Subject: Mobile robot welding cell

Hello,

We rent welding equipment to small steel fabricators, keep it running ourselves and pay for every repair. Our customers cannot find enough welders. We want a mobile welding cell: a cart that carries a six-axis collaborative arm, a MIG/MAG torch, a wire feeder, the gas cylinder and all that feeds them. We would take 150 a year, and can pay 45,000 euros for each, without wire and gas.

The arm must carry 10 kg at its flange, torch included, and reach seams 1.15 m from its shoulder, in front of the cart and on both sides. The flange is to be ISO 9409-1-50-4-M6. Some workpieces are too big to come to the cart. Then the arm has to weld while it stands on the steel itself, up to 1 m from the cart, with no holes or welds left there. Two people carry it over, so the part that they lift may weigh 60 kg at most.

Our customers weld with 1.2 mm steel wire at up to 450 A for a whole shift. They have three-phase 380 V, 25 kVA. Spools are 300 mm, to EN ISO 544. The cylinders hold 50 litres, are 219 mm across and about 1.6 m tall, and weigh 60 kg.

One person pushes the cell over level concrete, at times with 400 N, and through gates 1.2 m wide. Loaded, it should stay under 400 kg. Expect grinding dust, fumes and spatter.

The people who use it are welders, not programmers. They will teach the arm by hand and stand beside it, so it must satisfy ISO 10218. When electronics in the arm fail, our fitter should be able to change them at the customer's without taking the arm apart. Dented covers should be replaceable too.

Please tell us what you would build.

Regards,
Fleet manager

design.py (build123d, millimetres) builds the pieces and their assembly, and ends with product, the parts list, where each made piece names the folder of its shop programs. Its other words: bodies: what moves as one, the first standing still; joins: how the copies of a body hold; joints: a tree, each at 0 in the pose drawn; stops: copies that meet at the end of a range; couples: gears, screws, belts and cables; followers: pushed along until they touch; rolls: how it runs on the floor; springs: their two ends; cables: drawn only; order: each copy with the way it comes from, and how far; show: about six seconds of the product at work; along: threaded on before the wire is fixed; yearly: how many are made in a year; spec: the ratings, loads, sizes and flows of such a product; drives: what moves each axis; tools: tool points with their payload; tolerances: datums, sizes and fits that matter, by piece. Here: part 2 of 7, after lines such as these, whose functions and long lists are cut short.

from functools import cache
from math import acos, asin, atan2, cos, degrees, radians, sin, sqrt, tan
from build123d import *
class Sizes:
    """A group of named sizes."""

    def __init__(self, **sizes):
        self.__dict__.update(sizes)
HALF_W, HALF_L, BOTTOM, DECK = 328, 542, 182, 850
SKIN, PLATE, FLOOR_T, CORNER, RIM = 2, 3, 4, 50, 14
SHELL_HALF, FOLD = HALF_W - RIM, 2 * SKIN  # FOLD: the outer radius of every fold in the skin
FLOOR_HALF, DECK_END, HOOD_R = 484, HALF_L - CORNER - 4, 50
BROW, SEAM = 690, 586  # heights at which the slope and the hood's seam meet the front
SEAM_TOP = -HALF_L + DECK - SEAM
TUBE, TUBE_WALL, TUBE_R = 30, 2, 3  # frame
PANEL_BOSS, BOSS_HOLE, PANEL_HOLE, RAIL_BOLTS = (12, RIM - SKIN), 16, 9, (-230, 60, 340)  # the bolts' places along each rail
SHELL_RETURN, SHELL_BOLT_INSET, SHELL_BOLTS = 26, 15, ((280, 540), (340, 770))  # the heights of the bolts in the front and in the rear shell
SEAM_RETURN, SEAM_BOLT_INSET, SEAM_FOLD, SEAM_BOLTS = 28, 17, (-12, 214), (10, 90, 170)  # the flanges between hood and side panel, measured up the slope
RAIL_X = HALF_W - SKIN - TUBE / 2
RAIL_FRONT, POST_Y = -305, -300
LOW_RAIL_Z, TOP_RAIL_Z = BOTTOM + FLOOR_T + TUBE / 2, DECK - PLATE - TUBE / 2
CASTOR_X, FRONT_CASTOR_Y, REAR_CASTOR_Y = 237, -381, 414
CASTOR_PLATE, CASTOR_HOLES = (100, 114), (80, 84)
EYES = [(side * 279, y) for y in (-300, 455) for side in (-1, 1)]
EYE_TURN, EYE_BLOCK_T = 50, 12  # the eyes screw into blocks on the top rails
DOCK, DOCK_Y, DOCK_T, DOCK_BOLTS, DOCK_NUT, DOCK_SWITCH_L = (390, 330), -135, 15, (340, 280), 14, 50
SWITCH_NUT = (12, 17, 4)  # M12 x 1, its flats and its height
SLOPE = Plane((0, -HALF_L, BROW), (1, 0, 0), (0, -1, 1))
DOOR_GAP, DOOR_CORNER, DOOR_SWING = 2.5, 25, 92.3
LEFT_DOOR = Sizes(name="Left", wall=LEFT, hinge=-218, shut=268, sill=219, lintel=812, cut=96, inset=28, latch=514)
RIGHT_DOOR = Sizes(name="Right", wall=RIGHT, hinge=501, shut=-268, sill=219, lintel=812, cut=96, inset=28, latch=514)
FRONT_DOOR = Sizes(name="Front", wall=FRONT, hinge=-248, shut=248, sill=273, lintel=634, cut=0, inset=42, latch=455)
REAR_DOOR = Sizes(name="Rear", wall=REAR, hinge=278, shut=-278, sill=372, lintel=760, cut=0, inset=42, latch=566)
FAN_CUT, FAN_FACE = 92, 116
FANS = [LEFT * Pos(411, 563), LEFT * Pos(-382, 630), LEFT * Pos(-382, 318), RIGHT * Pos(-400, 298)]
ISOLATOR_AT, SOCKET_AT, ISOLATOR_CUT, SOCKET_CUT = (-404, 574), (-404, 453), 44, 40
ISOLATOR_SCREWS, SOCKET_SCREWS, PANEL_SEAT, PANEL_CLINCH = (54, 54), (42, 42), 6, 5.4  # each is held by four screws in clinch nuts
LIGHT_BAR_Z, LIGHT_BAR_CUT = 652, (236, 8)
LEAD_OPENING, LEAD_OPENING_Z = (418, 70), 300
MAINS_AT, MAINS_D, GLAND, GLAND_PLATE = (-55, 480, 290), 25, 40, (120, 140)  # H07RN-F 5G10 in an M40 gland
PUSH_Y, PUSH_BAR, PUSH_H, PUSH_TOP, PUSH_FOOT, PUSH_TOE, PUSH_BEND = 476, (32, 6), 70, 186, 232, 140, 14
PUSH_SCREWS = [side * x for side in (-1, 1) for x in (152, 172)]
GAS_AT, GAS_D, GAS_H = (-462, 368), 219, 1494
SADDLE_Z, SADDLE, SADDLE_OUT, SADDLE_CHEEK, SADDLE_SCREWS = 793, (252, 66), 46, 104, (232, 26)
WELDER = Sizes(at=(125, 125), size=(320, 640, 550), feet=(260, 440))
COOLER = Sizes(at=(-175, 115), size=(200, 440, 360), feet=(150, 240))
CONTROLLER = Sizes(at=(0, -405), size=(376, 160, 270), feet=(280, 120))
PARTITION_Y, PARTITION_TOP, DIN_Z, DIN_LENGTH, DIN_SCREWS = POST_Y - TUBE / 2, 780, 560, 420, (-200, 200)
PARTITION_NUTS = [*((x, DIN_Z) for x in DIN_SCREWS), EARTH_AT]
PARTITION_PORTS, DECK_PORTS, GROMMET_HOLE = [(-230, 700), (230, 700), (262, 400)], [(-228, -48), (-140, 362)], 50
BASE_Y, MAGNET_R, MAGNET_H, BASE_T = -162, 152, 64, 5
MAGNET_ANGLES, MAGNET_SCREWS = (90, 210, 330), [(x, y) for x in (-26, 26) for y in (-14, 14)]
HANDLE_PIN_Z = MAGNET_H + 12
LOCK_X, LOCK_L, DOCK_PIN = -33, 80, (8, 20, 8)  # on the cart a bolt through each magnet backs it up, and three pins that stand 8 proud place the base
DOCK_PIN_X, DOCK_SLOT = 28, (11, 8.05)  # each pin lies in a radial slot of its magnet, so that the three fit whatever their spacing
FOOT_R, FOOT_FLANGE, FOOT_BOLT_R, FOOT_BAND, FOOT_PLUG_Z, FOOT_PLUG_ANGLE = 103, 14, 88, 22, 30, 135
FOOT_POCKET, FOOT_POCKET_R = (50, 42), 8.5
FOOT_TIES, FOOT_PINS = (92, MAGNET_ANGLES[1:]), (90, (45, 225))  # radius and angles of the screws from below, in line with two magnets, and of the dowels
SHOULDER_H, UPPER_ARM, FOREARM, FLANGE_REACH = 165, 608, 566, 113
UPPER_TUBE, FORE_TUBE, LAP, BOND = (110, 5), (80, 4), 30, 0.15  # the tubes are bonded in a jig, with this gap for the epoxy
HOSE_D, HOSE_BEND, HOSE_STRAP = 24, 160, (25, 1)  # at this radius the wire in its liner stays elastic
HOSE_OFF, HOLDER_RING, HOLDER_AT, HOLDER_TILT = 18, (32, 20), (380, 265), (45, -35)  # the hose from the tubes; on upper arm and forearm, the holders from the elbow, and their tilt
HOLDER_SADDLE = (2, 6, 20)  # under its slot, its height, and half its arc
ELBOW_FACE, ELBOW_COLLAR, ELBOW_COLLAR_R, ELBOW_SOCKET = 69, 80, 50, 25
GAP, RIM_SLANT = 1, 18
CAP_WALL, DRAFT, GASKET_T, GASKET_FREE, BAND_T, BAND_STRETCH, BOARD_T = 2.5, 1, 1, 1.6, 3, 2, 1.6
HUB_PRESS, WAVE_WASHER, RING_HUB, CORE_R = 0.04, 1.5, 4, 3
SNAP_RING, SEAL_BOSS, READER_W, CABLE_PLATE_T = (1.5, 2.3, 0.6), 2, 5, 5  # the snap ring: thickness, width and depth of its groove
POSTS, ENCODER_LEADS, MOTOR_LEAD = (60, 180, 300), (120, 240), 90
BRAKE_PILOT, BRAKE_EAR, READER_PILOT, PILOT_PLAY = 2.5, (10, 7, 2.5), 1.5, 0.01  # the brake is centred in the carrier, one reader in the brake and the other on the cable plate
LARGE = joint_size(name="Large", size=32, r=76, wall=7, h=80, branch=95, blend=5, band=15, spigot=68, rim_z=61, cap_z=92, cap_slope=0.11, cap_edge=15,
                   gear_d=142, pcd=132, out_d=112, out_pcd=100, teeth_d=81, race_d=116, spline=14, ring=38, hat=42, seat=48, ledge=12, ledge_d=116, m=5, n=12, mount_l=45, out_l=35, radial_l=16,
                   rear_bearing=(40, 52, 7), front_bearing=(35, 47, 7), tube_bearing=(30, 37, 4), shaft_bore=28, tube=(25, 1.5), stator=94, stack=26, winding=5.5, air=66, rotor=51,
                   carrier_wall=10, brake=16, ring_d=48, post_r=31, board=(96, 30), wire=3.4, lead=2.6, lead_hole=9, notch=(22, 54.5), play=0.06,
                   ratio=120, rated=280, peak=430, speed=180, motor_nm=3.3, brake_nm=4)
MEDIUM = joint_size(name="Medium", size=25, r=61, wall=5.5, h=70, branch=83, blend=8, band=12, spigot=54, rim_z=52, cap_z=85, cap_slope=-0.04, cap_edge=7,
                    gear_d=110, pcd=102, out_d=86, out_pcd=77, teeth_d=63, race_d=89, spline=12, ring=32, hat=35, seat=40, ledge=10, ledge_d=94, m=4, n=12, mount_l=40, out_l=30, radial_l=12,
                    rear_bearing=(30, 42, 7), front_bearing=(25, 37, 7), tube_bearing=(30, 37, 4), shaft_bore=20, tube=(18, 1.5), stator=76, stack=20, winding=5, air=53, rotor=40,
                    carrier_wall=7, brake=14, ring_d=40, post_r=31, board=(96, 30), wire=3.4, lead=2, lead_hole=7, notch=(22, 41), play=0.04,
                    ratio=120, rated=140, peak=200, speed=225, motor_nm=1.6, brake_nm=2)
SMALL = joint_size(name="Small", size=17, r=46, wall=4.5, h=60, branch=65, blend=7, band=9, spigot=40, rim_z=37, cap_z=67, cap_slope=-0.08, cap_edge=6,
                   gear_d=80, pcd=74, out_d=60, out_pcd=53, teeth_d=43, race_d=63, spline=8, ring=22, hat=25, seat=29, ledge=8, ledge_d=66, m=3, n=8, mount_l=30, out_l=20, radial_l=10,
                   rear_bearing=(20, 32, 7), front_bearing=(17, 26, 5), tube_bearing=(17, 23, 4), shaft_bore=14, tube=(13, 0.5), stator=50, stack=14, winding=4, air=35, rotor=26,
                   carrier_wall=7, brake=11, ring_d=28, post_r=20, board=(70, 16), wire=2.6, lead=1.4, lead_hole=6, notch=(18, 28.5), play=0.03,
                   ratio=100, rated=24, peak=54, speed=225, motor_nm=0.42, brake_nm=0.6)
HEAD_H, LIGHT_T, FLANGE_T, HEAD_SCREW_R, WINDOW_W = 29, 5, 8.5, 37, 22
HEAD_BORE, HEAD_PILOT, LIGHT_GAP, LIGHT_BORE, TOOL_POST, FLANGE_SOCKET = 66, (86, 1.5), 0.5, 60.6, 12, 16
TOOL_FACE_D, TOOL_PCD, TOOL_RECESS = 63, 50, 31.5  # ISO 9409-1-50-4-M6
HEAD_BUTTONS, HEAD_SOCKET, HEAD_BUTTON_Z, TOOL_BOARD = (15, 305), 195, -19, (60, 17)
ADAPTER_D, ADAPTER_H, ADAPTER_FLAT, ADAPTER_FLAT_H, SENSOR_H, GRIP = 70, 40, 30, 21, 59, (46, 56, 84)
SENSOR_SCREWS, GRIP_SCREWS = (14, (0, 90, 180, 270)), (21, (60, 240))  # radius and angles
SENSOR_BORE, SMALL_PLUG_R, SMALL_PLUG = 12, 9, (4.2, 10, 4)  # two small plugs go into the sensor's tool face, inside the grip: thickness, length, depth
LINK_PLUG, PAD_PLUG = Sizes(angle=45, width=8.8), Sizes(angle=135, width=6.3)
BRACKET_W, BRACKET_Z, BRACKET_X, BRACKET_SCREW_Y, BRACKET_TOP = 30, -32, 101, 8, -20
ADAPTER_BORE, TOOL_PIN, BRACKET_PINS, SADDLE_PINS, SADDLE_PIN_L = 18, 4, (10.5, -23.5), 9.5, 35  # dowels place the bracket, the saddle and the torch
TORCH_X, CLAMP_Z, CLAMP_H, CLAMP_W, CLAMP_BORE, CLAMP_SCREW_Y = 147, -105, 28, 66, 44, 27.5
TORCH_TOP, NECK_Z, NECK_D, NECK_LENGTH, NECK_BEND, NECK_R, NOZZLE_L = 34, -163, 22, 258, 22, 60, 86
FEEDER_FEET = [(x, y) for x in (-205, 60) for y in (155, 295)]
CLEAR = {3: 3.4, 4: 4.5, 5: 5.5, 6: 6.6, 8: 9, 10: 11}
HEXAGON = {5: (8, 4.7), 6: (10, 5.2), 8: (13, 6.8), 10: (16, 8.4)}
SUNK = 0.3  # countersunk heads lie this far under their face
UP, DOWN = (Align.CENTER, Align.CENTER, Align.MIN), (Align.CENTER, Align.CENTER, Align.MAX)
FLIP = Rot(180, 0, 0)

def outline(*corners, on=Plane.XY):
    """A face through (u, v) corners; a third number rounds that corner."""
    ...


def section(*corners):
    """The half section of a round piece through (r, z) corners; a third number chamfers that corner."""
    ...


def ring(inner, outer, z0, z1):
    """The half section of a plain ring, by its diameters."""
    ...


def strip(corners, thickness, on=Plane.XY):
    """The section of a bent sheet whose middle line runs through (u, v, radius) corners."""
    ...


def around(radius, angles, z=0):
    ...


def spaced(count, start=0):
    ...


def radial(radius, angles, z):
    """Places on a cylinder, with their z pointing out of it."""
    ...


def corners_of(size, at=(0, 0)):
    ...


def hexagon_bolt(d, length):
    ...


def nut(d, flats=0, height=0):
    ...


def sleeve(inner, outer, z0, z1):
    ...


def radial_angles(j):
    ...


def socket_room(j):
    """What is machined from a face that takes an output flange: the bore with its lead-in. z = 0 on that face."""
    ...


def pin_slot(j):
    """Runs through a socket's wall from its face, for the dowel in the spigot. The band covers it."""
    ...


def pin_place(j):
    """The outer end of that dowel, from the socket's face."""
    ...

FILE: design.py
@cache
def motor_reader(j):
    """The posts pass through its rim."""
    with BuildPart() as part:
        revolve(ring(j.ring_d + 0.8, 2 * j.reader_r, j.reader_z, j.reader_z + 2))
        with Locations(*around(j.post_r, POSTS, j.reader_z + 2)):
            Hole(1.6, 2)
    return part.part


@cache
def absolute_reader(j):
    """A narrow ring with ears for the posts and its socket, so that the motor's plug stands beside it. Three lips centre it on the cable plate, and so on its ring's bearing."""
    lip = ring(2 * (j.plate_r + PILOT_PLAY), 2 * (j.plate_r + READER_PILOT), j.absolute_z, j.plate_z + READER_PILOT)
    with BuildPart() as part:
        with BuildSketch(Plane.XY.offset(j.absolute_z)):
            Circle(j.ring_d / 2 + READER_W)
            with Locations(*[Rot(0, 0, angle) * Pos(j.plate_r + READER_PILOT - 8, 0) for angle in (*POSTS, ENCODER_LEADS[1])]):
                SlotOverall(15.6, 8)
            Circle(j.ring_d / 2 + 0.4, mode=Mode.SUBTRACT)
            with Locations(*around(j.post_r, POSTS)):
                Circle(1.6, mode=Mode.SUBTRACT)
        extrude(amount=j.plate_z - j.absolute_z)
        for angle in POSTS:
            revolve(Rot(0, 0, angle - 5) * lip, Axis.Z, 10)
    return part.part


def motor_ring(j):
    return sleeve(j.bore + 0.04, j.ring_d, j.reader_z + 0.5, j.reader_z + 5)


def ring_screw_place(j):
    return radial(j.tube[0] / 2 + RING_HUB, [0], j.absolute_z - 4)[0]


@cache
def absolute_ring(j):
    """A set screw holds it, so that it comes off for a change of the board. Its hub carries the cable tube's far bearing."""
    bore, hub, low, top = j.tube[0] / 2 + 0.02, j.tube[0] / 2 + RING_HUB, j.absolute_z - 1, j.plate_z - 0.5
    seat, end = j.tube_bearing[0] / 2, j.plate_z + j.tube_bearing[2]
    with BuildPart() as part:
        revolve(section((bore, low - 6), (hub, low - 6), (hub, low), (j.ring_d / 2, low), (j.ring_d / 2, top), (seat + 0.8, top), (seat + 0.8, j.plate_z), (seat, j.plate_z), (seat, end, 0.3), (bore, end)))
        with Locations(ring_screw_place(j)):
            Hole(1.5, RING_HUB + 1)
    return part.part


def wave_washer(j):
    """Drawn as the room that it fills."""
    outside, top = j.front_bearing[1], -2 - j.front_bearing[2]
    return sleeve(outside - 4, outside - 0.6, top - WAVE_WASHER, top)


def grease_seal(j):
    return sleeve(j.bore + 3, j.bearing_d + 0.02, j.seal_z, j.seat - SEAL_BOSS - 0.5)


def dust_seal(j):
    return sleeve(2 * min(j.gear_d / 2 - 3, j.spigot - j.play), j.gear_d + 0.3, 0.5, j.lip_z - 0.5)


# ================================================================ foot and links
FOOT_H = SHOULDER_H - LARGE.h - GAP
FOOT_POCKETS = [0, 90, 180, 270, FOOT_PLUG_ANGLE]


def foot_room():
    return [(FOOT_R - 27, 0), (FOOT_R - 27, 8, CORE_R), (LARGE.spigot - 4, 16), (LARGE.spigot - 4, FOOT_H)]


FOOT_SKIN = [(FOOT_R, 0), (FOOT_R - 0.3, FOOT_FLANGE), (FOOT_R - 3, FOOT_FLANGE, CORE_R), (LARGE.r, FOOT_H - FOOT_BAND)]


def make_foot():
    j = LARGE
    with BuildPart() as part:
        revolve(outline(*foot_room()[::-1], *FOOT_SKIN, (j.groove_r, FOOT_H - FOOT_BAND), (j.groove_r, FOOT_H), on=Plane.XZ))
        revolve(Pos(0, 0, FOOT_H) * socket_room(j), mode=Mode.SUBTRACT)
        with BuildSketch(Plane.XY.offset(FOOT_FLANGE)):
            with Locations(*[Rot(0, 0, a) * Pos(j.r + FOOT_POCKET[0] / 2, 0) for a in FOOT_POCKETS]):
                RectangleRounded(*FOOT_POCKET, FOOT_POCKET_R)
        extrude(amount=FOOT_H, mode=Mode.SUBTRACT)
        with Locations(*around(FOOT_BOLT_R, spaced(4), FOOT_FLANGE)):
            Hole(CLEAR[8] / 2, FOOT_FLANGE)
        with Locations(*radial(j.groove_r, radial_angles(j), FOOT_H - j.band / 2)):
            CounterSinkHole(CLEAR[j.m] / 2, 1.12 * j.m + j.sunk, 8, 90)
        with Locations(*radial(j.r, [FOOT_PLUG_ANGLE], FOOT_PLUG_Z)):
            Hole(10, 16)  # M20 for the arm's socket
        add(Pos(0, 0, FOOT_H) * pin_slot(j), mode=Mode.SUBTRACT)
        with Locations(*[at * FLIP for at in around(*FOOT_TIES)]):
            Hole(4, 15)
        with Locations(*[at * FLIP for at in around(*FOOT_PINS)]):
            Hole(3, 8)
    return part.part


def end_fitting(j, tube, flare):
    """Plugs into a branch at z = 0 and into an arm tube above the flare."""
    outer, inner, spigot = tube[0] / 2, tube[0] / 2 - tube[1], j.spigot - j.play
    bore, top = min(inner - 4, j.spigot - j.radial_l - 1), flare[-1][1]
    with BuildPart() as part:
        revolve(section((bore, -j.band + 0.2, 0.5), (spigot, -j.band + 0.2, 0.5), (spigot, 0), (j.branch_r, 0), *flare, (inner - BOND, top), (inner - BOND, top + LAP, 1),
                        (inner - 4, top + LAP, 0.5), *([(inner - 4, 4), (bore, 4)] if bore < inner - 4 else [])))
        with Locations(*radial(j.spigot, radial_angles(j), -j.band / 2)):
            Hole(j.m / 2, j.radial_l - 1.5)
        with Locations(pin_place(j)):
            Hole(j.pin / 2, j.radial_l + 0.6)
    return part.part


SHOULDER_FLARE = [(LARGE.branch_r, 7), (LARGE.branch_r - 1, 9.5), (LARGE.branch_r - 4, 12), (60, 15), (56.5, 17), (UPPER_TUBE[0] / 2, 21)]
ELBOW_FLARE = [(MEDIUM.branch_r, 2), (UPPER_TUBE[0] / 2 + 1, 6), (UPPER_TUBE[0] / 2, 9)]
WRIST_FLARE = [(SMALL.branch_r, 2), (FORE_TUBE[0] / 2 + 1, 6), (FORE_TUBE[0] / 2, 9)]
UPPER_TUBE_L = UPPER_ARM - LARGE.branch - MEDIUM.branch - SHOULDER_FLARE[-1][1] - ELBOW_FLARE[-1][1]
FORE_TUBE_L = FOREARM - ELBOW_COLLAR + ELBOW_SOCKET - SMALL.branch - WRIST_FLARE[-1][1]


def make_shoulder_fitting():
    return end_fitting(LARGE, UPPER_TUBE, SHOULDER_FLARE)


def make_elbow_fitting():
    return end_fitting(MEDIUM, UPPER_TUBE, ELBOW_FLARE)


def make_wrist_fitting():
    return end_fitting(SMALL, FORE_TUBE, WRIST_FLARE)


def make_upper_arm_tube():
    return sleeve(UPPER_TUBE[0] - 2 * UPPER_TUBE[1], UPPER_TUBE[0], 0, UPPER_TUBE_L)


def make_forearm_tube():
    return sleeve(FORE_TUBE[0] - 2 * FORE_TUBE[1], FORE_TUBE[0], 0, FORE_TUBE_L)


def knee(r0, z0, r1, x1, past):
    """A full, smooth quarter bend from a circle r0 at height z0 to a circle r1 at x1, with both ends run on to the elbow's faces and by past beyond them."""
    sections = []
    for k in range(9):
        c, s = cos(radians(90 * k / 8)), sin(radians(90 * k / 8))
        full = (abs(c) ** 2.5 + s ** 2.5) ** -0.4
        inner = Vector(x1 - (x1 - r0) * c, 0, z0 - (z0 - r1) * s)
        outer = Vector(x1 - (x1 + r0) * c * full, 0, z0 - (z0 + r1) * s * full)
        across = inner - outer
        with BuildSketch(Plane((inner + outer) / 2, across, across.cross(Vector(0, 1, 0)))) as sketch:
            Ellipse(across.length / 2 + 1e-4, r0 + (r1 - r0) * s ** 4)
        sections.append(sketch.sketch)
    with BuildPart() as part:
        loft(sections)
        flats = part.faces().filter_by(GeomType.PLANE)
        extrude(flats.sort_by(Axis.Z)[-1], ELBOW_FACE + past - z0, (0, 0, 1))
        extrude(flats.sort_by(Axis.X)[-1], ELBOW_COLLAR + past - x1, (1, 0, 0))
    return part.part


def elbow_skin(past=0):
    return knee(MEDIUM.r, ELBOW_FACE - MEDIUM.band - 1, ELBOW_COLLAR_R, 67, past)


def elbow_core(past=25):
    return knee(MEDIUM.spigot - 2, ELBOW_FACE - MEDIUM.band - 9, FORE_TUBE[0] / 2 - 2.5, ELBOW_COLLAR - ELBOW_SOCKET + 3, past)


def make_elbow():
    """Origin where the elbow's axis (z) meets the forearm's (x)."""
    j = MEDIUM
    with BuildPart() as part:
        add(elbow_skin())
        add(elbow_core(), mode=Mode.SUBTRACT)
        revolve(Pos(0, 0, ELBOW_FACE) * socket_room(j), mode=Mode.SUBTRACT)
        revolve(ring(2 * j.groove_r, 2 * j.r + 6, ELBOW_FACE - j.band, ELBOW_FACE + 1), mode=Mode.SUBTRACT)
        with Locations(*radial(j.groove_r, radial_angles(j), ELBOW_FACE - j.band / 2)):
            CounterSinkHole(CLEAR[j.m] / 2, 1.12 * j.m + j.sunk, 7, 90)
        add(Pos(0, 0, ELBOW_FACE) * pin_slot(j), mode=Mode.SUBTRACT)
        socket = FORE_TUBE[0] / 2 + BOND
        revolve(Plane.YZ.offset(ELBOW_COLLAR) * section((0, -ELBOW_SOCKET), (socket, -ELBOW_SOCKET), (socket, -0.5), (socket + 0.5, 0), (0, 0)), Axis.X, mode=Mode.SUBTRACT)
    return part.part


@cache
def hose_strap(tube):
    """Drawn tight round the tube and over the floor of the holder's slot."""
    r, (floor, _, half) = tube[0] / 2, HOLDER_SADDLE
    leave = half + degrees(acos(r / (r + floor)))
    corner, touch = ([Vector(radius, 0).rotate(Axis.Z, side * angle) for side in (-1, 1)] for radius, angle in ((r + floor, half), (r, leave)))
    with BuildPart() as part:
        with BuildSketch():
            with BuildLine():
                ThreePointArc(corner[0], (r + floor, 0), corner[1])
                Line(corner[1], touch[1])
                ThreePointArc(touch[1], (-r, 0), touch[0])
                Line(touch[0], corner[0])
            inner = make_face()
            offset(amount=HOSE_STRAP[1])
            add(inner, mode=Mode.SUBTRACT)
        extrude(amount=HOSE_STRAP[0] / 2, both=True)
    return part.part


def hose_holder(tube, tilt):
    """A saddle threaded on the strap, with a ring that grips the torch's hose and aims it round the elbow."""
    (outside, length), (_, height, half), end = HOLDER_RING, HOLDER_SADDLE, HOSE_STRAP[0] / 2 + 4
    with BuildPart() as part:
        revolve(Rot(0, 0, -half) * ring(tube[0], tube[0] + 2 * height, -end, end), Axis.Z, 2 * half)
        with Locations(Pos(tube[0] / 2 + HOSE_OFF, 0) * Rot(tilt, 0, 0)):
            Cylinder(outside / 2, length)
            Cylinder(HOSE_D / 2, 3 * length, mode=Mode.SUBTRACT)
        add(hose_strap(tube), mode=Mode.SUBTRACT)
    return part.part


def make_base_plate():
    with BuildPart() as part:
        with BuildSketch():
            Circle(FOOT_R + 1)
            with Locations(*[Rot(0, 0, a) * Pos(MAGNET_R - 22, 0) for a in MAGNET_ANGLES]):
                RectangleRounded(150, 64, 8)
            with Locations(*[Rot(0, 0, a) * Pos(MAGNET_R, 0) for a in MAGNET_ANGLES]):
                Circle(9.5, mode=Mode.SUBTRACT)
                with Locations(*MAGNET_SCREWS):
                    Circle(CLEAR[6] / 2, mode=Mode.SUBTRACT)
            with Locations(*around(FOOT_BOLT_R, spaced(4)), *around(*FOOT_TIES), *around(MAGNET_R + LOCK_X, MAGNET_ANGLES)):
                Circle(CLEAR[8] / 2, mode=Mode.SUBTRACT)
            with Locations(*around(*FOOT_PINS)):
                Circle(3, mode=Mode.SUBTRACT)
        extrude(amount=BASE_T)
    return part.part


@cache
def make_magnet():
    with BuildPart() as part:
        with BuildSketch():
            Rectangle(64, 56)
            SlotOverall(88, 52)
        extrude(amount=MAGNET_H)
        with Locations((0, 0, MAGNET_H)):
            with Locations(*MAGNET_SCREWS):
                Hole(3, 12)
            Hole(8.05, 6)
        with Locations((0, 0, 6)):
            Cylinder(20.05, MAGNET_H - 12, align=UP, mode=Mode.SUBTRACT)
        with Locations(*[Pos(x, side * 28, 23) * Rot(-90 * side, 0, 0) for x in (-25, 25) for side in (-1, 1)]):
            Hole(3, 6)
        with Locations((LOCK_X, 0, MAGNET_H)):
            Hole(CLEAR[8] / 2, MAGNET_H)
        for grow, depth, taper in ((0, DOCK_PIN[2] + 2, 0), (2, 1.5, 45)):  # the slot and its lead-in
            with BuildSketch():
                with Locations((DOCK_PIN_X, 0)):
                    SlotOverall(DOCK_SLOT[0] + grow, DOCK_SLOT[1] + grow)
            extrude(amount=depth, taper=taper, mode=Mode.SUBTRACT)
    return part.part


@cache
def make_magnet_rotor():
    with BuildPart() as part:
        revolve(section((0, 6.1), (20, 6.1), (20, MAGNET_H - 6.1), (8, MAGNET_H - 6.1), (8, MAGNET_H + 18), (0, MAGNET_H + 18)))
        with Locations((0, 0, MAGNET_H + 18)):
            Hole(4.02, 14)
        with Locations(Pos(0, 0, HANDLE_PIN_Z) * Rot(90, 0, 0)):
            Hole(1.5)
    return part.part


@cache
def make_magnet_handle():
    with BuildPart() as part:
        revolve(Pos(0, 0, 11) * Rot(90, 0, 0) * section((0, -43), (9, -43, 1.5), (9, 43, 1.5), (0, 43)), Axis((0, 0, 11), (0, 1, 0)))
        Cylinder(7.5, 11, align=UP)
        Cylinder(4, 12, align=DOWN)
        with Locations(Pos(0, 0, HANDLE_PIN_Z - MAGNET_H - 18) * Rot(90, 0, 0)):
            Hole(1.5)
    return part.part


def make_arm_socket():
    with BuildPart() as part:
        revolve(section((0, -11), (10, -11), (10, 0), (13, 0), (13, 5), (11, 5), (11, 24), (9, 24), (9, 8), (0, 8)))
    return part.part


def make_arm_plug():
    with BuildPart() as part:
        revolve(section((0, 8), (9, 8), (9, 24), (11, 24), (11, 16), (15, 16, 1), (15, 32, 1), (12, 32), (12, 44), (13.5, 44), (13.5, 52, 1), (9, 52), (8, 60), (0, 60)))
    return part.part


# ================================================================ tool head, teaching grip and torch
WINDOWS, LANDS = spaced(6, 15), spaced(6, 45)  # the first land takes the dowel, the others a screw each
HEAD_END = HEAD_H + LIGHT_T + LIGHT_GAP + HEAD_PILOT[1]


def make_tool_head():
    """z = 0 on the face toward the last joint. The six lands between its windows seat in the tool flange, metal on metal."""
    j, pilot, shoulder = SMALL, HEAD_PILOT[0] / 2 - 0.015, HEAD_PILOT[1] + 0.1 - HEAD_END
    with BuildPart() as part:
        revolve(section((j.spigot, 0, 0.5), (j.groove_r, 0), (j.groove_r, -j.band), (j.r - 0.5, -j.band), (j.r - 0.5, shoulder, 0.3), (pilot, shoulder), (pilot, -HEAD_END, 0.3),
                        (HEAD_BORE / 2, -HEAD_END, 0.3), (HEAD_BORE / 2, -j.band), (j.spigot, -j.band)))
        with Locations(*[Rot(0, 0, a) * Pos(HEAD_SCREW_R, 0, -HEAD_H) for a in WINDOWS]):
            Box(24, WINDOW_W, HEAD_END - HEAD_H, align=DOWN, mode=Mode.SUBTRACT)
        with Locations(*radial(j.groove_r, radial_angles(j), -j.band / 2)):
            CounterSinkHole(CLEAR[j.m] / 2, 1.12 * j.m + j.sunk, 6, 90)
        add(pin_slot(j), mode=Mode.SUBTRACT)
        with Locations(*[at * FLIP for at in around(HEAD_SCREW_R, LANDS[1:], -HEAD_END)]):
            Hole(2, 12)
        with Locations(*[at * FLIP for at in around(HEAD_SCREW_R, LANDS[:1], -HEAD_END)]):
            Hole(TOOL_PIN / 2, 8)
        with Locations(*radial(j.r, [*HEAD_BUTTONS, HEAD_SOCKET], HEAD_BUTTON_Z)):
            Hole(6, 16)  # M12 x 1
    return part.part


def make_light_ring():
    """A web inside the tool head with a tab in each window; it carries no load."""
    with BuildPart() as part:
        with BuildSketch():
            for angle in WINDOWS[:3]:
                Rectangle(2 * SMALL.r, WINDOW_W - 0.4, rotation=angle)
            Circle(SMALL.r - 0.5, mode=Mode.INTERSECT)
            Circle(HEAD_BORE / 2 - 0.2)
            Circle(LIGHT_BORE / 2, mode=Mode.SUBTRACT)
        extrude(amount=LIGHT_T)
    return part.part


TOOL_BOSS = FLANGE_REACH - SMALL.h - GAP - HEAD_H - LIGHT_T - LIGHT_GAP - FLANGE_T
FLANGE_FLOOR, RECESS_DEPTH = TOOL_BOSS + FLANGE_T - HEAD_PILOT[1], 6
TOOL_BOARD_Z = FLANGE_FLOOR + TOOL_POST


def make_tool_flange():
    """z = 0 on the tool face, ISO 9409-1-50-4-M6."""
    top, r, bore = TOOL_BOSS + FLANGE_T, SMALL.r - 0.5, FLANGE_SOCKET / 2
    with BuildPart() as part:
        revolve(section((bore, RECESS_DEPTH), (TOOL_RECESS / 2, RECESS_DEPTH), (TOOL_RECESS / 2, 0, 0.5), (TOOL_FACE_D / 2, 0, 0.5), (TOOL_FACE_D / 2, TOOL_BOSS), (r, TOOL_BOSS, 1), (r, top, 0.3),
                        (HEAD_PILOT[0] / 2, top, 0.3), (HEAD_PILOT[0] / 2, FLANGE_FLOOR), (bore, FLANGE_FLOOR)))
        with Locations(*[at * FLIP for at in around(TOOL_PCD / 2, spaced(4, 45))]):
            Hole(3, 13)
        with Locations(Pos(TOOL_PCD / 2, 0) * FLIP):
            Hole(3, 7)
        with Locations(*[at * FLIP for at in around(HEAD_SCREW_R, LANDS[1:], TOOL_BOSS)]):
            CounterBoreHole(CLEAR[4] / 2, 4, 4)
        with Locations(*around(HEAD_SCREW_R, LANDS[:1], FLANGE_FLOOR)):
            Hole(TOOL_PIN / 2)
        with Locations(*around(TOOL_BOARD[1], spaced(2, 90), FLANGE_FLOOR)):
            Hole(1.5, 8)
    return part.part


def make_sensor_socket():
    """In the middle of the tool face, so that sensor and grip plug in without opening the wrist."""
    r = FLANGE_SOCKET / 2
    with BuildPart() as part:
        revolve(section((6, RECESS_DEPTH), (r, RECESS_DEPTH, 0.5), (r, FLANGE_FLOOR), (r + 2, FLANGE_FLOOR), (r + 2, FLANGE_FLOOR + 2), (0, FLANGE_FLOOR + 2), (0, RECESS_DEPTH + 7.5), (6, RECESS_DEPTH + 7.5)))
    return part.part


SENSOR_PLUG_END = -22


def make_sensor_plug():
    with BuildPart() as part:
        revolve(section((0, RECESS_DEPTH + 7), (6, RECESS_DEPTH + 7, 0.5), (6, RECESS_DEPTH), (7.5, RECESS_DEPTH, 0.5), (7.5, -4, 0.5), (6.5, -4), (6.5, SENSOR_PLUG_END, 1), (0, SENSOR_PLUG_END)))
    return part.part


def make_tool_board():
    with BuildPart() as part:
        with BuildSketch():
            Circle(TOOL_BOARD[0] / 2)
            with PolarLocations(TOOL_BOARD[1], 2, 90):
                Circle(1.6, mode=Mode.SUBTRACT)
        extrude(amount=BOARD_T)
    return part.part


@cache
def make_head_button():
    with BuildPart() as part:
        revolve(section((0, -12), (6, -12), (6, 0), (7.5, 0), (7.5, 1.2, 0.5), (5.5, 1.2), (5.5, 0.6), (0, 0.9)))
    return part.part


def make_tool_socket():
    with BuildPart() as part:
        revolve(section((0, -12), (6, -12), (6, 0), (7.5, 0), (7.5, 2, 0.5), (4.5, 2), (4.5, -4), (0, -4)))
    return part.part


def make_adapter():
    with BuildPart() as part:
        revolve(section((ADAPTER_BORE / 2, 5), (TOOL_RECESS / 2 - 0.04, 5, 0.5), (TOOL_RECESS / 2 - 0.04, 0), (ADAPTER_D / 2, 0, 0.5), (ADAPTER_D / 2, -ADAPTER_H, 0.5), (ADAPTER_BORE / 2, -ADAPTER_H)))
        with Locations(*[Rot(0, 0, a) * Pos(ADAPTER_FLAT + 10, 0, -ADAPTER_H) for a in spaced(4)]):
            Box(20, 50, ADAPTER_FLAT_H, align=UP, mode=Mode.SUBTRACT)
        with Locations(*[at * FLIP for at in around(TOOL_PCD / 2, spaced(4, 45), -ADAPTER_H)]):
            CounterBoreHole(CLEAR[6] / 2, 5.5, ADAPTER_H - 10)
        with Locations((TOOL_PCD / 2, 0, 0)):
            Hole(3, 7)
        with Locations(*[at * FLIP for at in around(*SENSOR_SCREWS, -ADAPTER_H)]):
            Hole(2.5, 14)
        with Locations(*[at * Pos(0, side * BRACKET_SCREW_Y) for at in radial(ADAPTER_FLAT, spaced(4), BRACKET_Z) for side in (-1, 1)]):
            Hole(2.5, 10.5)
        with Locations(*[Pos(ADAPTER_FLAT, side * BRACKET_PINS[0], BRACKET_PINS[1]) * Rot(0, 90, 0) for side in (-1, 1)]):
            Hole(TOOL_PIN / 2, 7)
    return part.part


def plug_place(plug):
    """On the force sensor."""
    return Rot(0, 0, plug.angle) * Pos(SMALL_PLUG_R, 0, -SENSOR_H)


@cache
def small_plug(plug):
    """z = 0 on the sensor's face; a rib keys it."""
    thick, length, deep = SMALL_PLUG
    with BuildPart() as part:
        with BuildSketch(Plane.XY.offset(deep)):
            Rectangle(thick, plug.width)
            with Locations((thick / 2, 0)):
                Rectangle(1.2, 2)
        extrude(amount=-length)
    return part.part


def make_link_plug():
    """Ends the sensor plug's lead, and passes the bores of the adapter and the sensor."""
    return small_plug(LINK_PLUG)


def make_pad_plug():
    """Ends the enabling pad's lead, and passes the hole behind the pad."""
    return small_plug(PAD_PLUG)


def make_force_sensor():
    with BuildPart() as part:
        revolve(section((SENSOR_BORE / 2, 0, 0.5), (36, 0, 1), (36, -8), (43, -10), (44, -13), (40, -17), (40, -47), (37, -48), (37, -51), (40.5, -52), (40.5, -SENSOR_H, 2), (SENSOR_BORE / 2, -SENSOR_H)))
        for plug in (LINK_PLUG, PAD_PLUG):
            add(plug_place(plug) * small_plug(plug), mode=Mode.SUBTRACT)
        with Locations(*[at * FLIP for at in around(*SENSOR_SCREWS, -SENSOR_H)]):
            CounterBoreHole(CLEAR[5] / 2, 4.75, SENSOR_H - 10)
        with Locations(*[at * FLIP for at in around(*GRIP_SCREWS, -SENSOR_H)]):
            Hole(2.5, 10)
        with Locations(*radial(39, [150], -25)):  # capped service socket
            Cylinder(4.5, 4, align=UP)
        with Locations(*radial(40, [150], -40)):  # window of the status lamp
            Box(3, 9, 2, mode=Mode.SUBTRACT)
        with Locations(*radial(40.5, [115], -54.5)):
            Hole(2, 3)
    return part.part


GRIP_PAD, GRIP_PAD_Z, GRIP_POCKET, GRIP_BORE, GRIP_EDGE, GRIP_PORT = (38, 44), -58, 4, 25, 2, 11
GRIP_SCOOP = (19, -14, 1.5)  # radius, centre and depth of the thumb's hollow, which has a flat floor
GRIP_SIDES = [*radial(GRIP[0] / 2, [0], -12), *radial(GRIP[1] / 2, [90, 270], -12)]
SADDLE_SIDE = Pos(-10, -CLAMP_W / 2, 7) * Rot(90, 0, 0)


def make_grip():
    with BuildPart() as part:
        with BuildSketch():
            RectangleRounded(GRIP[0], GRIP[1], 8)
        extrude(amount=-GRIP[2])
        fillet(part.faces().sort_by(Axis.Z)[0].edges(), GRIP_EDGE)
        with BuildSketch():  # room for the two plugs and the slack of their leads
            Circle(GRIP_BORE / 2)
        extrude(amount=-GRIP[2] + 6, mode=Mode.SUBTRACT)
        with BuildSketch(Plane.YZ.offset(GRIP[0] / 2)):
            with Locations((0, GRIP_PAD_Z)):
                RectangleRounded(GRIP_PAD[0] + 0.4, GRIP_PAD[1] + 0.4, 5)
        extrude(amount=-GRIP_POCKET, mode=Mode.SUBTRACT)
        with Locations(Pos(GRIP[0] / 2, 0, GRIP_PAD_Z) * Rot(0, 90, 0)):
            Hole(GRIP_PORT / 2, GRIP[0] / 2)
        with Locations(*[at * FLIP for at in around(*GRIP_SCREWS, -GRIP[2])]):
            CounterBoreHole(CLEAR[5] / 2, 4.75, GRIP[2] - 12)
        with Locations(*GRIP_SIDES):
            CounterSinkHole(2.5, 5.6 + SUNK, 11.5, 90)
        with BuildSketch(Plane.YZ.offset(-GRIP[0] / 2)):
            SlotCenterPoint((0, 0), (0, GRIP_SCOOP[1]), 2 * GRIP_SCOOP[0])
        extrude(amount=GRIP_SCOOP[2], mode=Mode.SUBTRACT)
    return part.part


def make_enabling_pad():
    with BuildPart() as part:
        with BuildSketch():
            RectangleRounded(GRIP_PAD[1], GRIP_PAD[0], 5)
        extrude(amount=4.6)
    return part.part

def make_torch_bracket():
    """Drawn in the plane of its side: x toward the torch, y up."""
    low = CLAMP_Z - CLAMP_H / 2 - 2
    with BuildPart() as part:
        extrude(outline((ADAPTER_FLAT, BRACKET_TOP), (61, BRACKET_TOP, 6), (BRACKET_X, -58, 6), (BRACKET_X, low), (76, low), (76, BRACKET_Z - 8, 20), (ADAPTER_FLAT, BRACKET_Z - 8)), BRACKET_W / 2, both=True)
        with Locations(*[Pos(BRACKET_X, BRACKET_Z, side * BRACKET_SCREW_Y) * Rot(0, 90, 0) for side in (-1, 1)]):
            CounterBoreHole(CLEAR[5] / 2, 4.75, BRACKET_X - ADAPTER_FLAT - 22)
        with Locations(*[Pos(BRACKET_X, CLAMP_Z, side * BRACKET_SCREW_Y) * Rot(0, 90, 0) for side in (-1, 1)]):
            Hole(2.5, 15)
        with Locations(*[Pos(ADAPTER_FLAT, BRACKET_PINS[1], side * BRACKET_PINS[0]) * Rot(0, -90, 0) for side in (-1, 1)]):
            Hole(TOOL_PIN / 2, 7)
        with Locations(*[Pos(BRACKET_X, CLAMP_Z + side * SADDLE_PINS) * Rot(0, 90, 0) for side in (-1, 1)]):
            Hole(TOOL_PIN / 2, 9)
    return part.part


def saddle_flanks():
    """The middles of the saddle's two slanted sides."""
    run, rise = TORCH_X - BRACKET_X - 20, (CLAMP_W - BRACKET_W) / 2
    return [Plane((-20 - run / 2, side * (CLAMP_W - rise) / 2, 0), (run, side * rise, 0), (-rise, side * run, 0)) for side in (-1, 1)]


def make_torch_saddle():
    """Origin on the torch's axis."""
    back = BRACKET_X - TORCH_X
    with BuildPart() as part:
        extrude(outline((-1, -CLAMP_W / 2), (-1, CLAMP_W / 2), (-20, CLAMP_W / 2), (back, BRACKET_W / 2), (back, -BRACKET_W / 2), (-20, -CLAMP_W / 2)), CLAMP_H / 2, both=True)
        Hole(CLAMP_BORE / 2)
        with Locations(*[Pos(-1, side * CLAMP_SCREW_Y) * Rot(0, 90, 0) for side in (-1, 1)]):
            Hole(2.5, 14)
        with Locations(*[Pos(0, side * BRACKET_SCREW_Y) * Rot(0, 90, 0) for side in (-1, 1)]):
            CounterBoreHole(CLEAR[5] / 2, 4.75, -back - 15)
        with Locations(*[Pos(back, 0, side * SADDLE_PINS) * Rot(0, -90, 0) for side in (-1, 1)]):
            Hole(TOOL_PIN / 2, -back)
        with Locations(SADDLE_SIDE):
            CounterSinkHole(2.5, 5.6 + SUNK, 11, 90)
        with Locations(*[flank * Pos(6 * k, 4 * k) for flank in saddle_flanks() for k in (-1, 1)]):
            Hole(1.5, 3)
    return part.part


def make_torch_clamp():
    with BuildPart() as part:
        extrude(outline((1, -CLAMP_W / 2), (16, -CLAMP_W / 2), (16, -22, 5.5), (29, -12), (29, 12), (16, 22, 5.5), (16, CLAMP_W / 2), (1, CLAMP_W / 2)), CLAMP_H / 2, both=True)
        Hole(CLAMP_BORE / 2)
        with Locations(*[Pos(16, side * CLAMP_SCREW_Y) * Rot(0, 90, 0) for side in (-1, 1)]):
            Hole(CLEAR[5] / 2)
    return part.part


def make_torch_body():
    top, low = CLAMP_Z + CLAMP_H / 2 + 0.25, CLAMP_Z - CLAMP_H / 2 - 0.25
    with BuildPart() as part:
        revolve(section((2, TORCH_TOP - 12), (HOSE_D / 2 + 0.5, TORCH_TOP - 12), (HOSE_D / 2 + 0.5, TORCH_TOP), (19, TORCH_TOP, 2), (25, 2), (25, top + 14), (27, top + 14), (27, top), (CLAMP_BORE / 2, top), (CLAMP_BORE / 2, low),
                        (24, low), (24, low - 8), (28, low - 10), (27, NECK_Z, 2), (NECK_D / 2, NECK_Z), (NECK_D / 2, NECK_Z + 25), (2, NECK_Z + 25)))
        with Locations(*around(29.5, spaced(8), NECK_Z)):  # flutes of the neck's nut
            Cylinder(4, 26, align=UP, mode=Mode.SUBTRACT)
        with Locations(*[at for side in (-1, 1) for at in radial(CLAMP_BORE / 2, [180], CLAMP_Z + side * SADDLE_PINS)]):  # the saddle's dowels clock the neck's bend
            Hole(TOOL_PIN / 2 + 0.025, 4)
        with Locations((0, -24, -22)):  # housing of the feed button
            Box(26, 14, 44)
        extrude(outline((10, -27), (44, -8, 3), (44, 6, 3), (38, 6), (36, -5), (8, -21), on=Plane.XY.offset(-68)), 8)  # locking lever
        with Locations(Pos(40, 6, -64) * Rot(-90, 0, 0)):
            Cylinder(3.5, 22, align=UP)
    return part.part


NECK_END = Pos(-NECK_R, 0, -NECK_LENGTH) * Rot(0, NECK_BEND, 0) * Pos(NECK_R, 0, 0)


def make_torch_neck():
    with BuildPart() as part:
        revolve(ring(4, NECK_D, -NECK_LENGTH, 25))
        with BuildSketch(Plane.XY.offset(-NECK_LENGTH)):
            Circle(NECK_D / 2)
            Circle(2, mode=Mode.SUBTRACT)
        revolve(axis=Axis((-NECK_R, 0, -NECK_LENGTH), (0, 1, 0)), revolution_arc=NECK_BEND)
        end = section((2, 0), (NECK_D / 2, 0), (NECK_D / 2, -4), (14, -4, 1), (14, -24), (10, -24), (10, -38), (5, -38), (5, -26), (2, -26))
        revolve(NECK_END * end, Axis(NECK_END.position, Plane(NECK_END).z_dir))
        with Locations(*[NECK_END * at for at in radial(14, spaced(4, 45), -12)]):  # for a pin spanner
            Hole(3.5, 2.5)
    return part.part


def make_tip_holder():
    with BuildPart() as part:
        revolve(section((2, -27), (5, -27), (5, -38), (7, -38), (7, -58, 1), (4, -58), (4, -49), (2, -49)))
        with Locations(*radial(7, spaced(4), -44)):  # gas ports
            Hole(1, 6)
    return part.part


def make_contact_tip():
    with BuildPart() as part:
        revolve(section((0.7, -50), (4, -50), (4, -58), (5, -58), (5, -74), (2.5, -NOZZLE_L + 2), (0.7, -NOZZLE_L + 2)))
    return part.part


def make_gas_nozzle():
    with BuildPart() as part:
        revolve(section((10, -24), (13.5, -24), (13.5, -42), (13, -43), (13, -56), (9.5, -NOZZLE_L), (7.75, -NOZZLE_L), (10, -56)))
    return part.part


# ================================================================ cabinet
def frame_tube(length, holes=(), bolts=()):
    """holes: for the dock's nuts, from below. bolts: for a side panel, whose bosses enter from +y."""
    with BuildPart() as part:
        with BuildSketch(Plane.YZ):
            RectangleRounded(TUBE, TUBE, TUBE_R)
            RectangleRounded(TUBE - 2 * TUBE_WALL, TUBE - 2 * TUBE_WALL, TUBE_R - TUBE_WALL, mode=Mode.SUBTRACT)
        extrude(amount=length / 2, both=True)
        for x in holes:
            with Locations(Pos(x, 0, -TUBE / 2) * FLIP):
                CounterBoreHole(CLEAR[8] / 2, DOCK_NUT / 2 + 0.1, TUBE / 2)
        for x in bolts:
            with Locations(Pos(x, TUBE / 2) * Rot(-90, 0, 0)):
                CounterBoreHole(PANEL_HOLE / 2, BOSS_HOLE / 2, TUBE / 2)
    return part.part


TOP_RAIL_L = FLOOR_HALF - RAIL_FRONT


@cache
def make_bottom_rail():
    return frame_tube(2 * FLOOR_HALF, bolts=RAIL_BOLTS)


@cache
def make_top_rail():
    return frame_tube(TOP_RAIL_L, bolts=[y - RAIL_FRONT - TOP_RAIL_L / 2 for y in RAIL_BOLTS])


@cache
def make_post():
    return frame_tube(TOP_RAIL_Z - LOW_RAIL_Z - TUBE)


@cache
def make_cross_tube():
    return frame_tube(2 * RAIL_X - TUBE, (-DOCK_BOLTS[0] / 2, DOCK_BOLTS[0] / 2))


CASTORS = [(side * CASTOR_X, y) for y in (FRONT_CASTOR_Y, REAR_CASTOR_Y) for side in (-1, 1)]
CASTOR_BOLTS = [at for castor in CASTORS for at in corners_of(CASTOR_HOLES, castor)]
UNIT_BOLTS = [at for unit in (WELDER, COOLER, CONTROLLER) for at in corners_of(unit.feet, unit.at)]


def make_floor():
    with BuildPart() as part:
        with BuildSketch():
            Rectangle(2 * SHELL_HALF, 2 * FLOOR_HALF)
            with Locations(*CASTOR_BOLTS, *UNIT_BOLTS):
                Circle(CLEAR[8] / 2, mode=Mode.SUBTRACT)
        extrude(amount=FLOOR_T)
    return part.part


def make_deck():
    nose, depth = -HALF_L + DECK - BROW + HOOD_R * sqrt(2), (HOOD_R - SKIN / 2) * sqrt(2) - 0.1
    with BuildPart() as part:
        with BuildSketch():
            add(outline((-SHELL_HALF, DECK_END), (-SHELL_HALF, SEAM_TOP), (-HALF_W + SKIN, SEAM_TOP), (-HALF_W + SKIN, nose), (-HALF_W + HOOD_R, nose - depth),
                        (HALF_W - HOOD_R, nose - depth), (HALF_W - SKIN, nose), (HALF_W - SKIN, SEAM_TOP), (SHELL_HALF, SEAM_TOP), (SHELL_HALF, DECK_END)))
            with Locations(*[(side * (HALF_W - HOOD_R), nose) for side in (-1, 1)]):
                add(Face(Wire([Edge.make_ellipse(HOOD_R - SKIN, depth)])) & Face.make_rect(200, 100, Plane((0, -50, 0))))
            with Locations((0, DOCK_Y)):
                RectangleRounded(DOCK[0] + 2, DOCK[1] + 2, 11, mode=Mode.SUBTRACT)
            with Locations(*EYES):
                Circle(CLEAR[10] / 2, mode=Mode.SUBTRACT)
            with Locations(*[(x, PUSH_Y) for x in PUSH_SCREWS], *FEEDER_FEET):
                Circle(CLEAR[6] / 2, mode=Mode.SUBTRACT)
            with Locations(*DECK_PORTS):
                Circle(GROMMET_HOLE / 2, mode=Mode.SUBTRACT)
        extrude(amount=-PLATE)
    return part.part


def make_dock_plate():
    with BuildPart() as part:
        with BuildSketch():
            RectangleRounded(*DOCK, 10)
        extrude(amount=-DOCK_T)
        with Locations(*corners_of(DOCK_BOLTS)):
            CounterSinkHole(CLEAR[8] / 2, 8.96 + SUNK, DOCK_T, 90)
        with Locations((0, BASE_Y - DOCK_Y)):
            with Locations(*around(MAGNET_R + LOCK_X, MAGNET_ANGLES)):
                Hole(4, DOCK_T)
            with Locations(*around(MAGNET_R + DOCK_PIN_X, MAGNET_ANGLES)):
                Hole(DOCK_PIN[0] / 2, DOCK_T)
            with Locations(*around(MAGNET_R, MAGNET_ANGLES[1:2])):
                Hole(6, DOCK_T)  # M12 x 1 for the dock switch
    return part.part


def make_dock_switch():
    """Tells the controller that the arm stands on the cart."""
    with BuildPart() as part:
        revolve(section((0, -0.5), (6, -0.5, 0.4), (6, -40), (5, -40), (5, -DOCK_SWITCH_L), (0, -DOCK_SWITCH_L)))
    return part.part


def make_dock_switch_nut():
    """Locks the switch against the underside of the dock plate, once its gap is set."""
    return nut(*SWITCH_NUT)


@cache
def make_eye_block():
    side = 2 * (RAIL_X - TUBE / 2 - abs(EYES[0][0]))
    with BuildPart() as part:
        Box(side, side, EYE_BLOCK_T, align=DOWN)
        Hole(5)
    return part.part


def make_gland_plate():
    """Stands on the floor behind the rear opening; origin on the mains lead."""
    foot = BOTTOM + FLOOR_T - MAINS_AT[2]
    (w, h) = GLAND_PLATE
    with BuildPart() as part:
        extrude(outline((-w / 2, foot), (w / 2, foot), (w / 2, foot + h, 10), (-w / 2, foot + h, 10)), -FLOOR_T)
        Hole(GLAND / 2 + 0.2)
    return part.part


def make_mains_gland():
    with BuildPart() as part:
        with BuildSketch():
            RegularPolygon(23, 6, major_radius=False)
        extrude(amount=7.4)
        revolve(section((0, -9), (GLAND / 2, -9, 0.8), (GLAND / 2, 12), (23, 12), (23, 36, 4), (0, 36)))
        Hole(MAINS_D / 2)
    return part.part


def make_work_clamp():
    """Origin under the mouth of its cable sleeve."""
    with BuildPart() as part:
        extrude(outline((-14, 0), (14, 0), (14, -60), (70, -60, 8), (70, -170, 8), (44, -170), (44, -86, 8), (14, -86, 8), (14, -170), (-14, -170, 8)), 26, (0, 0, 1))
        with Locations(Pos(26, -152, 13) * Rot(0, 90, 0)):
            Cylinder(6, 70, align=UP)
        with Locations(Pos(91, -152, 13) * Rot(90, 0, 0)):
            Cylinder(4, 70)
    return part.part


PARTITION = Plane((0, PARTITION_Y - SKIN, 0), (1, 0, 0), (0, -1, 0))
CLINCH_HOLE = 8.7


def make_partition():
    wide, narrow, low, step = RAIL_X + 4, RAIL_X - TUBE / 2 - 1, BOTTOM + FLOOR_T, LOW_RAIL_Z + TUBE / 2 + 1
    with BuildPart() as part:
        with BuildSketch():
            add(outline((-narrow, low), (narrow, low), (narrow, step), (wide, step), (wide, PARTITION_TOP), (-wide, PARTITION_TOP), (-wide, step), (-narrow, step)))
            with Locations(*PARTITION_PORTS):
                Circle(GROMMET_HOLE / 2, mode=Mode.SUBTRACT)
            with Locations(*PARTITION_NUTS):
                Circle(CLINCH_HOLE / 2, mode=Mode.SUBTRACT)
        extrude(amount=-SKIN)
    return part.part


def doorway(door, gap=0, r=DOOR_CORNER):
    """The opening of a door on its wall; with a gap, the door's face."""
    way = hand_of(door)
    hinge, shut, sill, lintel = door.hinge + way * gap, door.shut - way * gap, door.sill + gap, door.lintel - gap
    cut = door.cut - 0.6 * gap
    top = [(shut, lintel - cut, r), (shut - way * cut, lintel, r)] if door.cut else [(shut, lintel, r)]
    return outline(*[(hinge, sill, r), (shut, sill, r), *top, (hinge, lintel, r)][::way])


def fold(start, end, depth, outside=(0, 0, 1), relieved=False):
    """A flange that is folded inward. Its bend begins on the line from start to end, with the face on the left. relieved: the face runs on past its ends."""
    way = Vector(*end) - Vector(*start)
    return Sizes(at=Plane(Vector(*start), way.cross(Vector(outside)).normalized(), outside), length=way.length, depth=depth, relieved=relieved)


def fold_section(depth):
    return strip([(0, -SKIN / 2), (FOLD - SKIN / 2, -SKIN / 2, FOLD - SKIN / 2), (FOLD - SKIN / 2, -depth)], SKIN)


def folded(skin, folds):
    with BuildPart() as part:
        add(skin)
        for f in folds:
            if f.relieved:
                with BuildSketch(f.at):
                    with Locations((0, f.length / 2)):
                        Rectangle(FOLD + 1, f.length + 2 * SKIN, align=(Align.MIN, Align.CENTER))
                    with Locations((0, -SKIN / 2), (0, f.length + SKIN / 2)):
                        SlotOverall(2 * SKIN, SKIN)
                extrude(amount=-SKIN, mode=Mode.SUBTRACT)
            extrude(f.at.location * Plane.XZ.location * fold_section(f.depth), f.length, f.at.y_dir)
    return part.part


HOOD_DEPTH = (BROW - SEAM) / sqrt(2)
PANEL_END, PANEL_LOW, PANEL_HIGH = HALF_L - FOLD, BOTTOM + FOLD, DECK - FOLD  # where the side panel's folds begin


def seam_places(way):
    """On the slope: the bolts between the hood and one side panel."""
    return [Pos(way * (HALF_W - SEAM_BOLT_INSET), y, -HOOD_DEPTH) for y in SEAM_BOLTS]


def panel_folds(way):
    """Bottom, rear, top and front, which make the white rim, and the seam with the hood. way: -1 on the left, 1 on the right."""
    seam = [SLOPE.from_local_coords((0, y, -HOOD_DEPTH - FOLD)) for y in SEAM_FOLD[::-1]]
    rim = [((CORNER - HALF_L, PANEL_LOW), (HALF_L - CORNER, PANEL_LOW)), ((PANEL_END, BOTTOM + CORNER), (PANEL_END, DECK - CORNER)),
           ((HALF_L - CORNER, PANEL_HIGH), (SEAM_TOP, PANEL_HIGH)), ((-PANEL_END, SEAM + SKIN), (-PANEL_END, BOTTOM + CORNER))]
    return [*(fold(*[(way * y, z) for y, z in ends][::way], RIM) for ends in rim), fold(*[(way * at.Y, at.Z) for at in seam][::way], SEAM_RETURN, relieved=True)]


def side_panel(door, way):
    r = CORNER - FOLD
    corners = [(-PANEL_END, PANEL_LOW, r), (PANEL_END, PANEL_LOW, r), (PANEL_END, PANEL_HIGH, r), (SEAM_TOP - FOLD, PANEL_HIGH), (-PANEL_END, SEAM + FOLD)]
    with BuildPart() as face:
        extrude(outline(*[(way * y, *rest) for y, *rest in corners][::way]), -SKIN)
        extrude(doorway(door), -SKIN, mode=Mode.SUBTRACT)
        with BuildSketch():
            with Locations(*[door.wall.location.inverse() * at for at in FANS if at.position.X * way > 0]):
                Rectangle(FAN_CUT, FAN_CUT)
        extrude(amount=-SKIN, mode=Mode.SUBTRACT)
    with BuildPart() as part:
        add(folded(face.part, panel_folds(way)))
        with Locations(*[door.wall.location.inverse() * (SLOPE * at) for at in seam_places(way)]):
            Hole(PANEL_HOLE / 2, SKIN + 1)
    return part.part


@cache
def make_panel_corner():
    """Carries a side panel's rim round a corner; it is welded in and dressed flush. Origin on the corner's centre."""
    with BuildPart() as part:
        revolve(Pos(CORNER - FOLD, 0) * Plane.XZ.location * fold_section(RIM - 0.3), Axis.Z, 90)  # its trimmed edge stays clear of the shell
    return part.part


@cache
def make_panel_boss():
    return sleeve(6, PANEL_BOSS[0], -PANEL_BOSS[1], 0)


def flange_bolt(length):
    """DIN 6921, M6."""
    with BuildPart() as bolt:
        add(hexagon_bolt(6, length))
        revolve(section((0, 0), (7.1, 0), (7.1, 1.1), (0, 1.1)))
        with BuildSketch():
            RegularPolygon(HEXAGON[6][0] / 2, 6, major_radius=False)
        extrude(amount=6.6)
    return bolt.part


@cache
def make_rail_bolt():
    return flange_bolt(25)


@cache
def make_panel_bolt():
    return flange_bolt(12)


SADDLE_HOLES = corners_of(SADDLE_SCREWS, (-GAS_AT[1], SADDLE_Z))
PANEL_HOLES = corners_of(ISOLATOR_SCREWS, ISOLATOR_AT) + corners_of(SOCKET_SCREWS, SOCKET_AT)


def make_left_panel():
    with BuildPart() as part:
        add(side_panel(LEFT_DOOR, -1))
        with Locations(*SADDLE_HOLES):
            Hole(CLINCH_HOLE / 2, SKIN)
    return part.part


def make_right_panel():
    with BuildPart() as part:
        add(side_panel(RIGHT_DOOR, 1))
        with Locations(ISOLATOR_AT):
            Box(ISOLATOR_CUT, ISOLATOR_CUT, 10, mode=Mode.SUBTRACT)
        with Locations(SOCKET_AT):
            Hole(SOCKET_CUT / 2, SKIN)
        with Locations(*PANEL_HOLES):
            Hole(PANEL_CLINCH / 2, SKIN)
    return part.part


LOW, HIGH, ROUND = BOTTOM + SKIN / 2, DECK - SKIN / 2, CORNER - SKIN / 2  # middle line of the skin
FRONT_PATH = [(SEAM, -SKIN / 2), (LOW, -SKIN / 2, ROUND), (LOW, FLOOR_HALF - HALF_L)]
REAR_PATH = [(HIGH, DECK_END - HALF_L), (HIGH, -SKIN / 2, ROUND), *FRONT_PATH[1:]]
HOOD_PATH = [(side * (HALF_W - SKIN / 2), *rest) for side in (-1, 1) for rest in [(-HOOD_DEPTH,), (-SKIN / 2, HOOD_R - SKIN / 2)][::-side]]


def shell_folds(top):
    """The two sides of a shell, between its rolled ends."""
    return [fold(*[(side * (SHELL_HALF - FOLD), z) for z in (BOTTOM + CORNER + 8, top)][::side], SHELL_RETURN, relieved=True) for side in (-1, 1)]


FRONT_FOLDS = [*shell_folds(SEAM - 10), fold(*[(side * (HALF_W - HOOD_R - 8), BROW + SKIN - RIM - FOLD) for side in (1, -1)], RIM, relieved=True)]
REAR_FOLDS = shell_folds(DECK - CORNER - 8)
HOOD_FOLDS = [fold(*[(side * HALF_W, y, FOLD - HOOD_DEPTH) for y in SEAM_FOLD][::side], SEAM_RETURN, (side, 0, 0), relieved=True) for side in (-1, 1)]


def shell(skin, folds, heights):
    with BuildPart() as part:
        add(folded(skin, folds))
        with Locations(*[Pos(side * SHELL_HALF, z, -SHELL_BOLT_INSET) * Rot(0, 90, 0) for side in (-1, 1) for z in heights]):
            Hole(PANEL_HOLE / 2, SKIN + 1)
    return part.part


def brow_shape(inset, low):
    """The front's outline under the hood, drawn on the front wall."""
    half, tall = HALF_W - HOOD_R, HOOD_R * sqrt(2)
    centre = BROW + SKIN - tall
    with BuildSketch() as sketch:
        with Locations((-half, centre), (half, centre)):
            Ellipse(HOOD_R - inset, tall - inset)
        with Locations((0, centre)):
            Rectangle(2 * half, tall - inset, align=(Align.CENTER, Align.MIN))
            Rectangle(2 * HALF_W + 2, tall + 1, align=(Align.CENTER, Align.MAX), mode=Mode.SUBTRACT)
            Rectangle(2 * (HALF_W - inset), centre - low, align=(Align.CENTER, Align.MAX))
    return sketch.sketch


def make_brow():
    with BuildPart() as part:
        extrude(brow_shape(0, SEAM + SKIN), -SKIN)
        extrude(brow_shape(RIM, SEAM), -SKIN, mode=Mode.SUBTRACT)
    return part.part


def make_front_shell():
    """Drawn on the front wall."""
    with BuildPart() as part:
        extrude(strip(FRONT_PATH, SKIN, Plane.YZ), SHELL_HALF, both=True)
        extrude(brow_shape(RIM, SEAM), -SKIN)
        extrude(doorway(FRONT_DOOR), -SKIN, mode=Mode.SUBTRACT)
        with Locations((0, LIGHT_BAR_Z)):
            Box(*LIGHT_BAR_CUT, 10, mode=Mode.SUBTRACT)
    return shell(part.part, FRONT_FOLDS, SHELL_BOLTS[0])


def make_rear_shell():
    """Drawn on the rear wall."""
    with BuildPart() as part:
        extrude(strip(REAR_PATH, SKIN, Plane.YZ), SHELL_HALF, both=True)
        extrude(doorway(REAR_DOOR), -SKIN, mode=Mode.SUBTRACT)
        with BuildSketch():
            with Locations((0, LEAD_OPENING_Z)):
                RectangleRounded(*LEAD_OPENING, 6)
        extrude(amount=-SKIN, mode=Mode.SUBTRACT)
    return shell(part.part, REAR_FOLDS, SHELL_BOLTS[1])
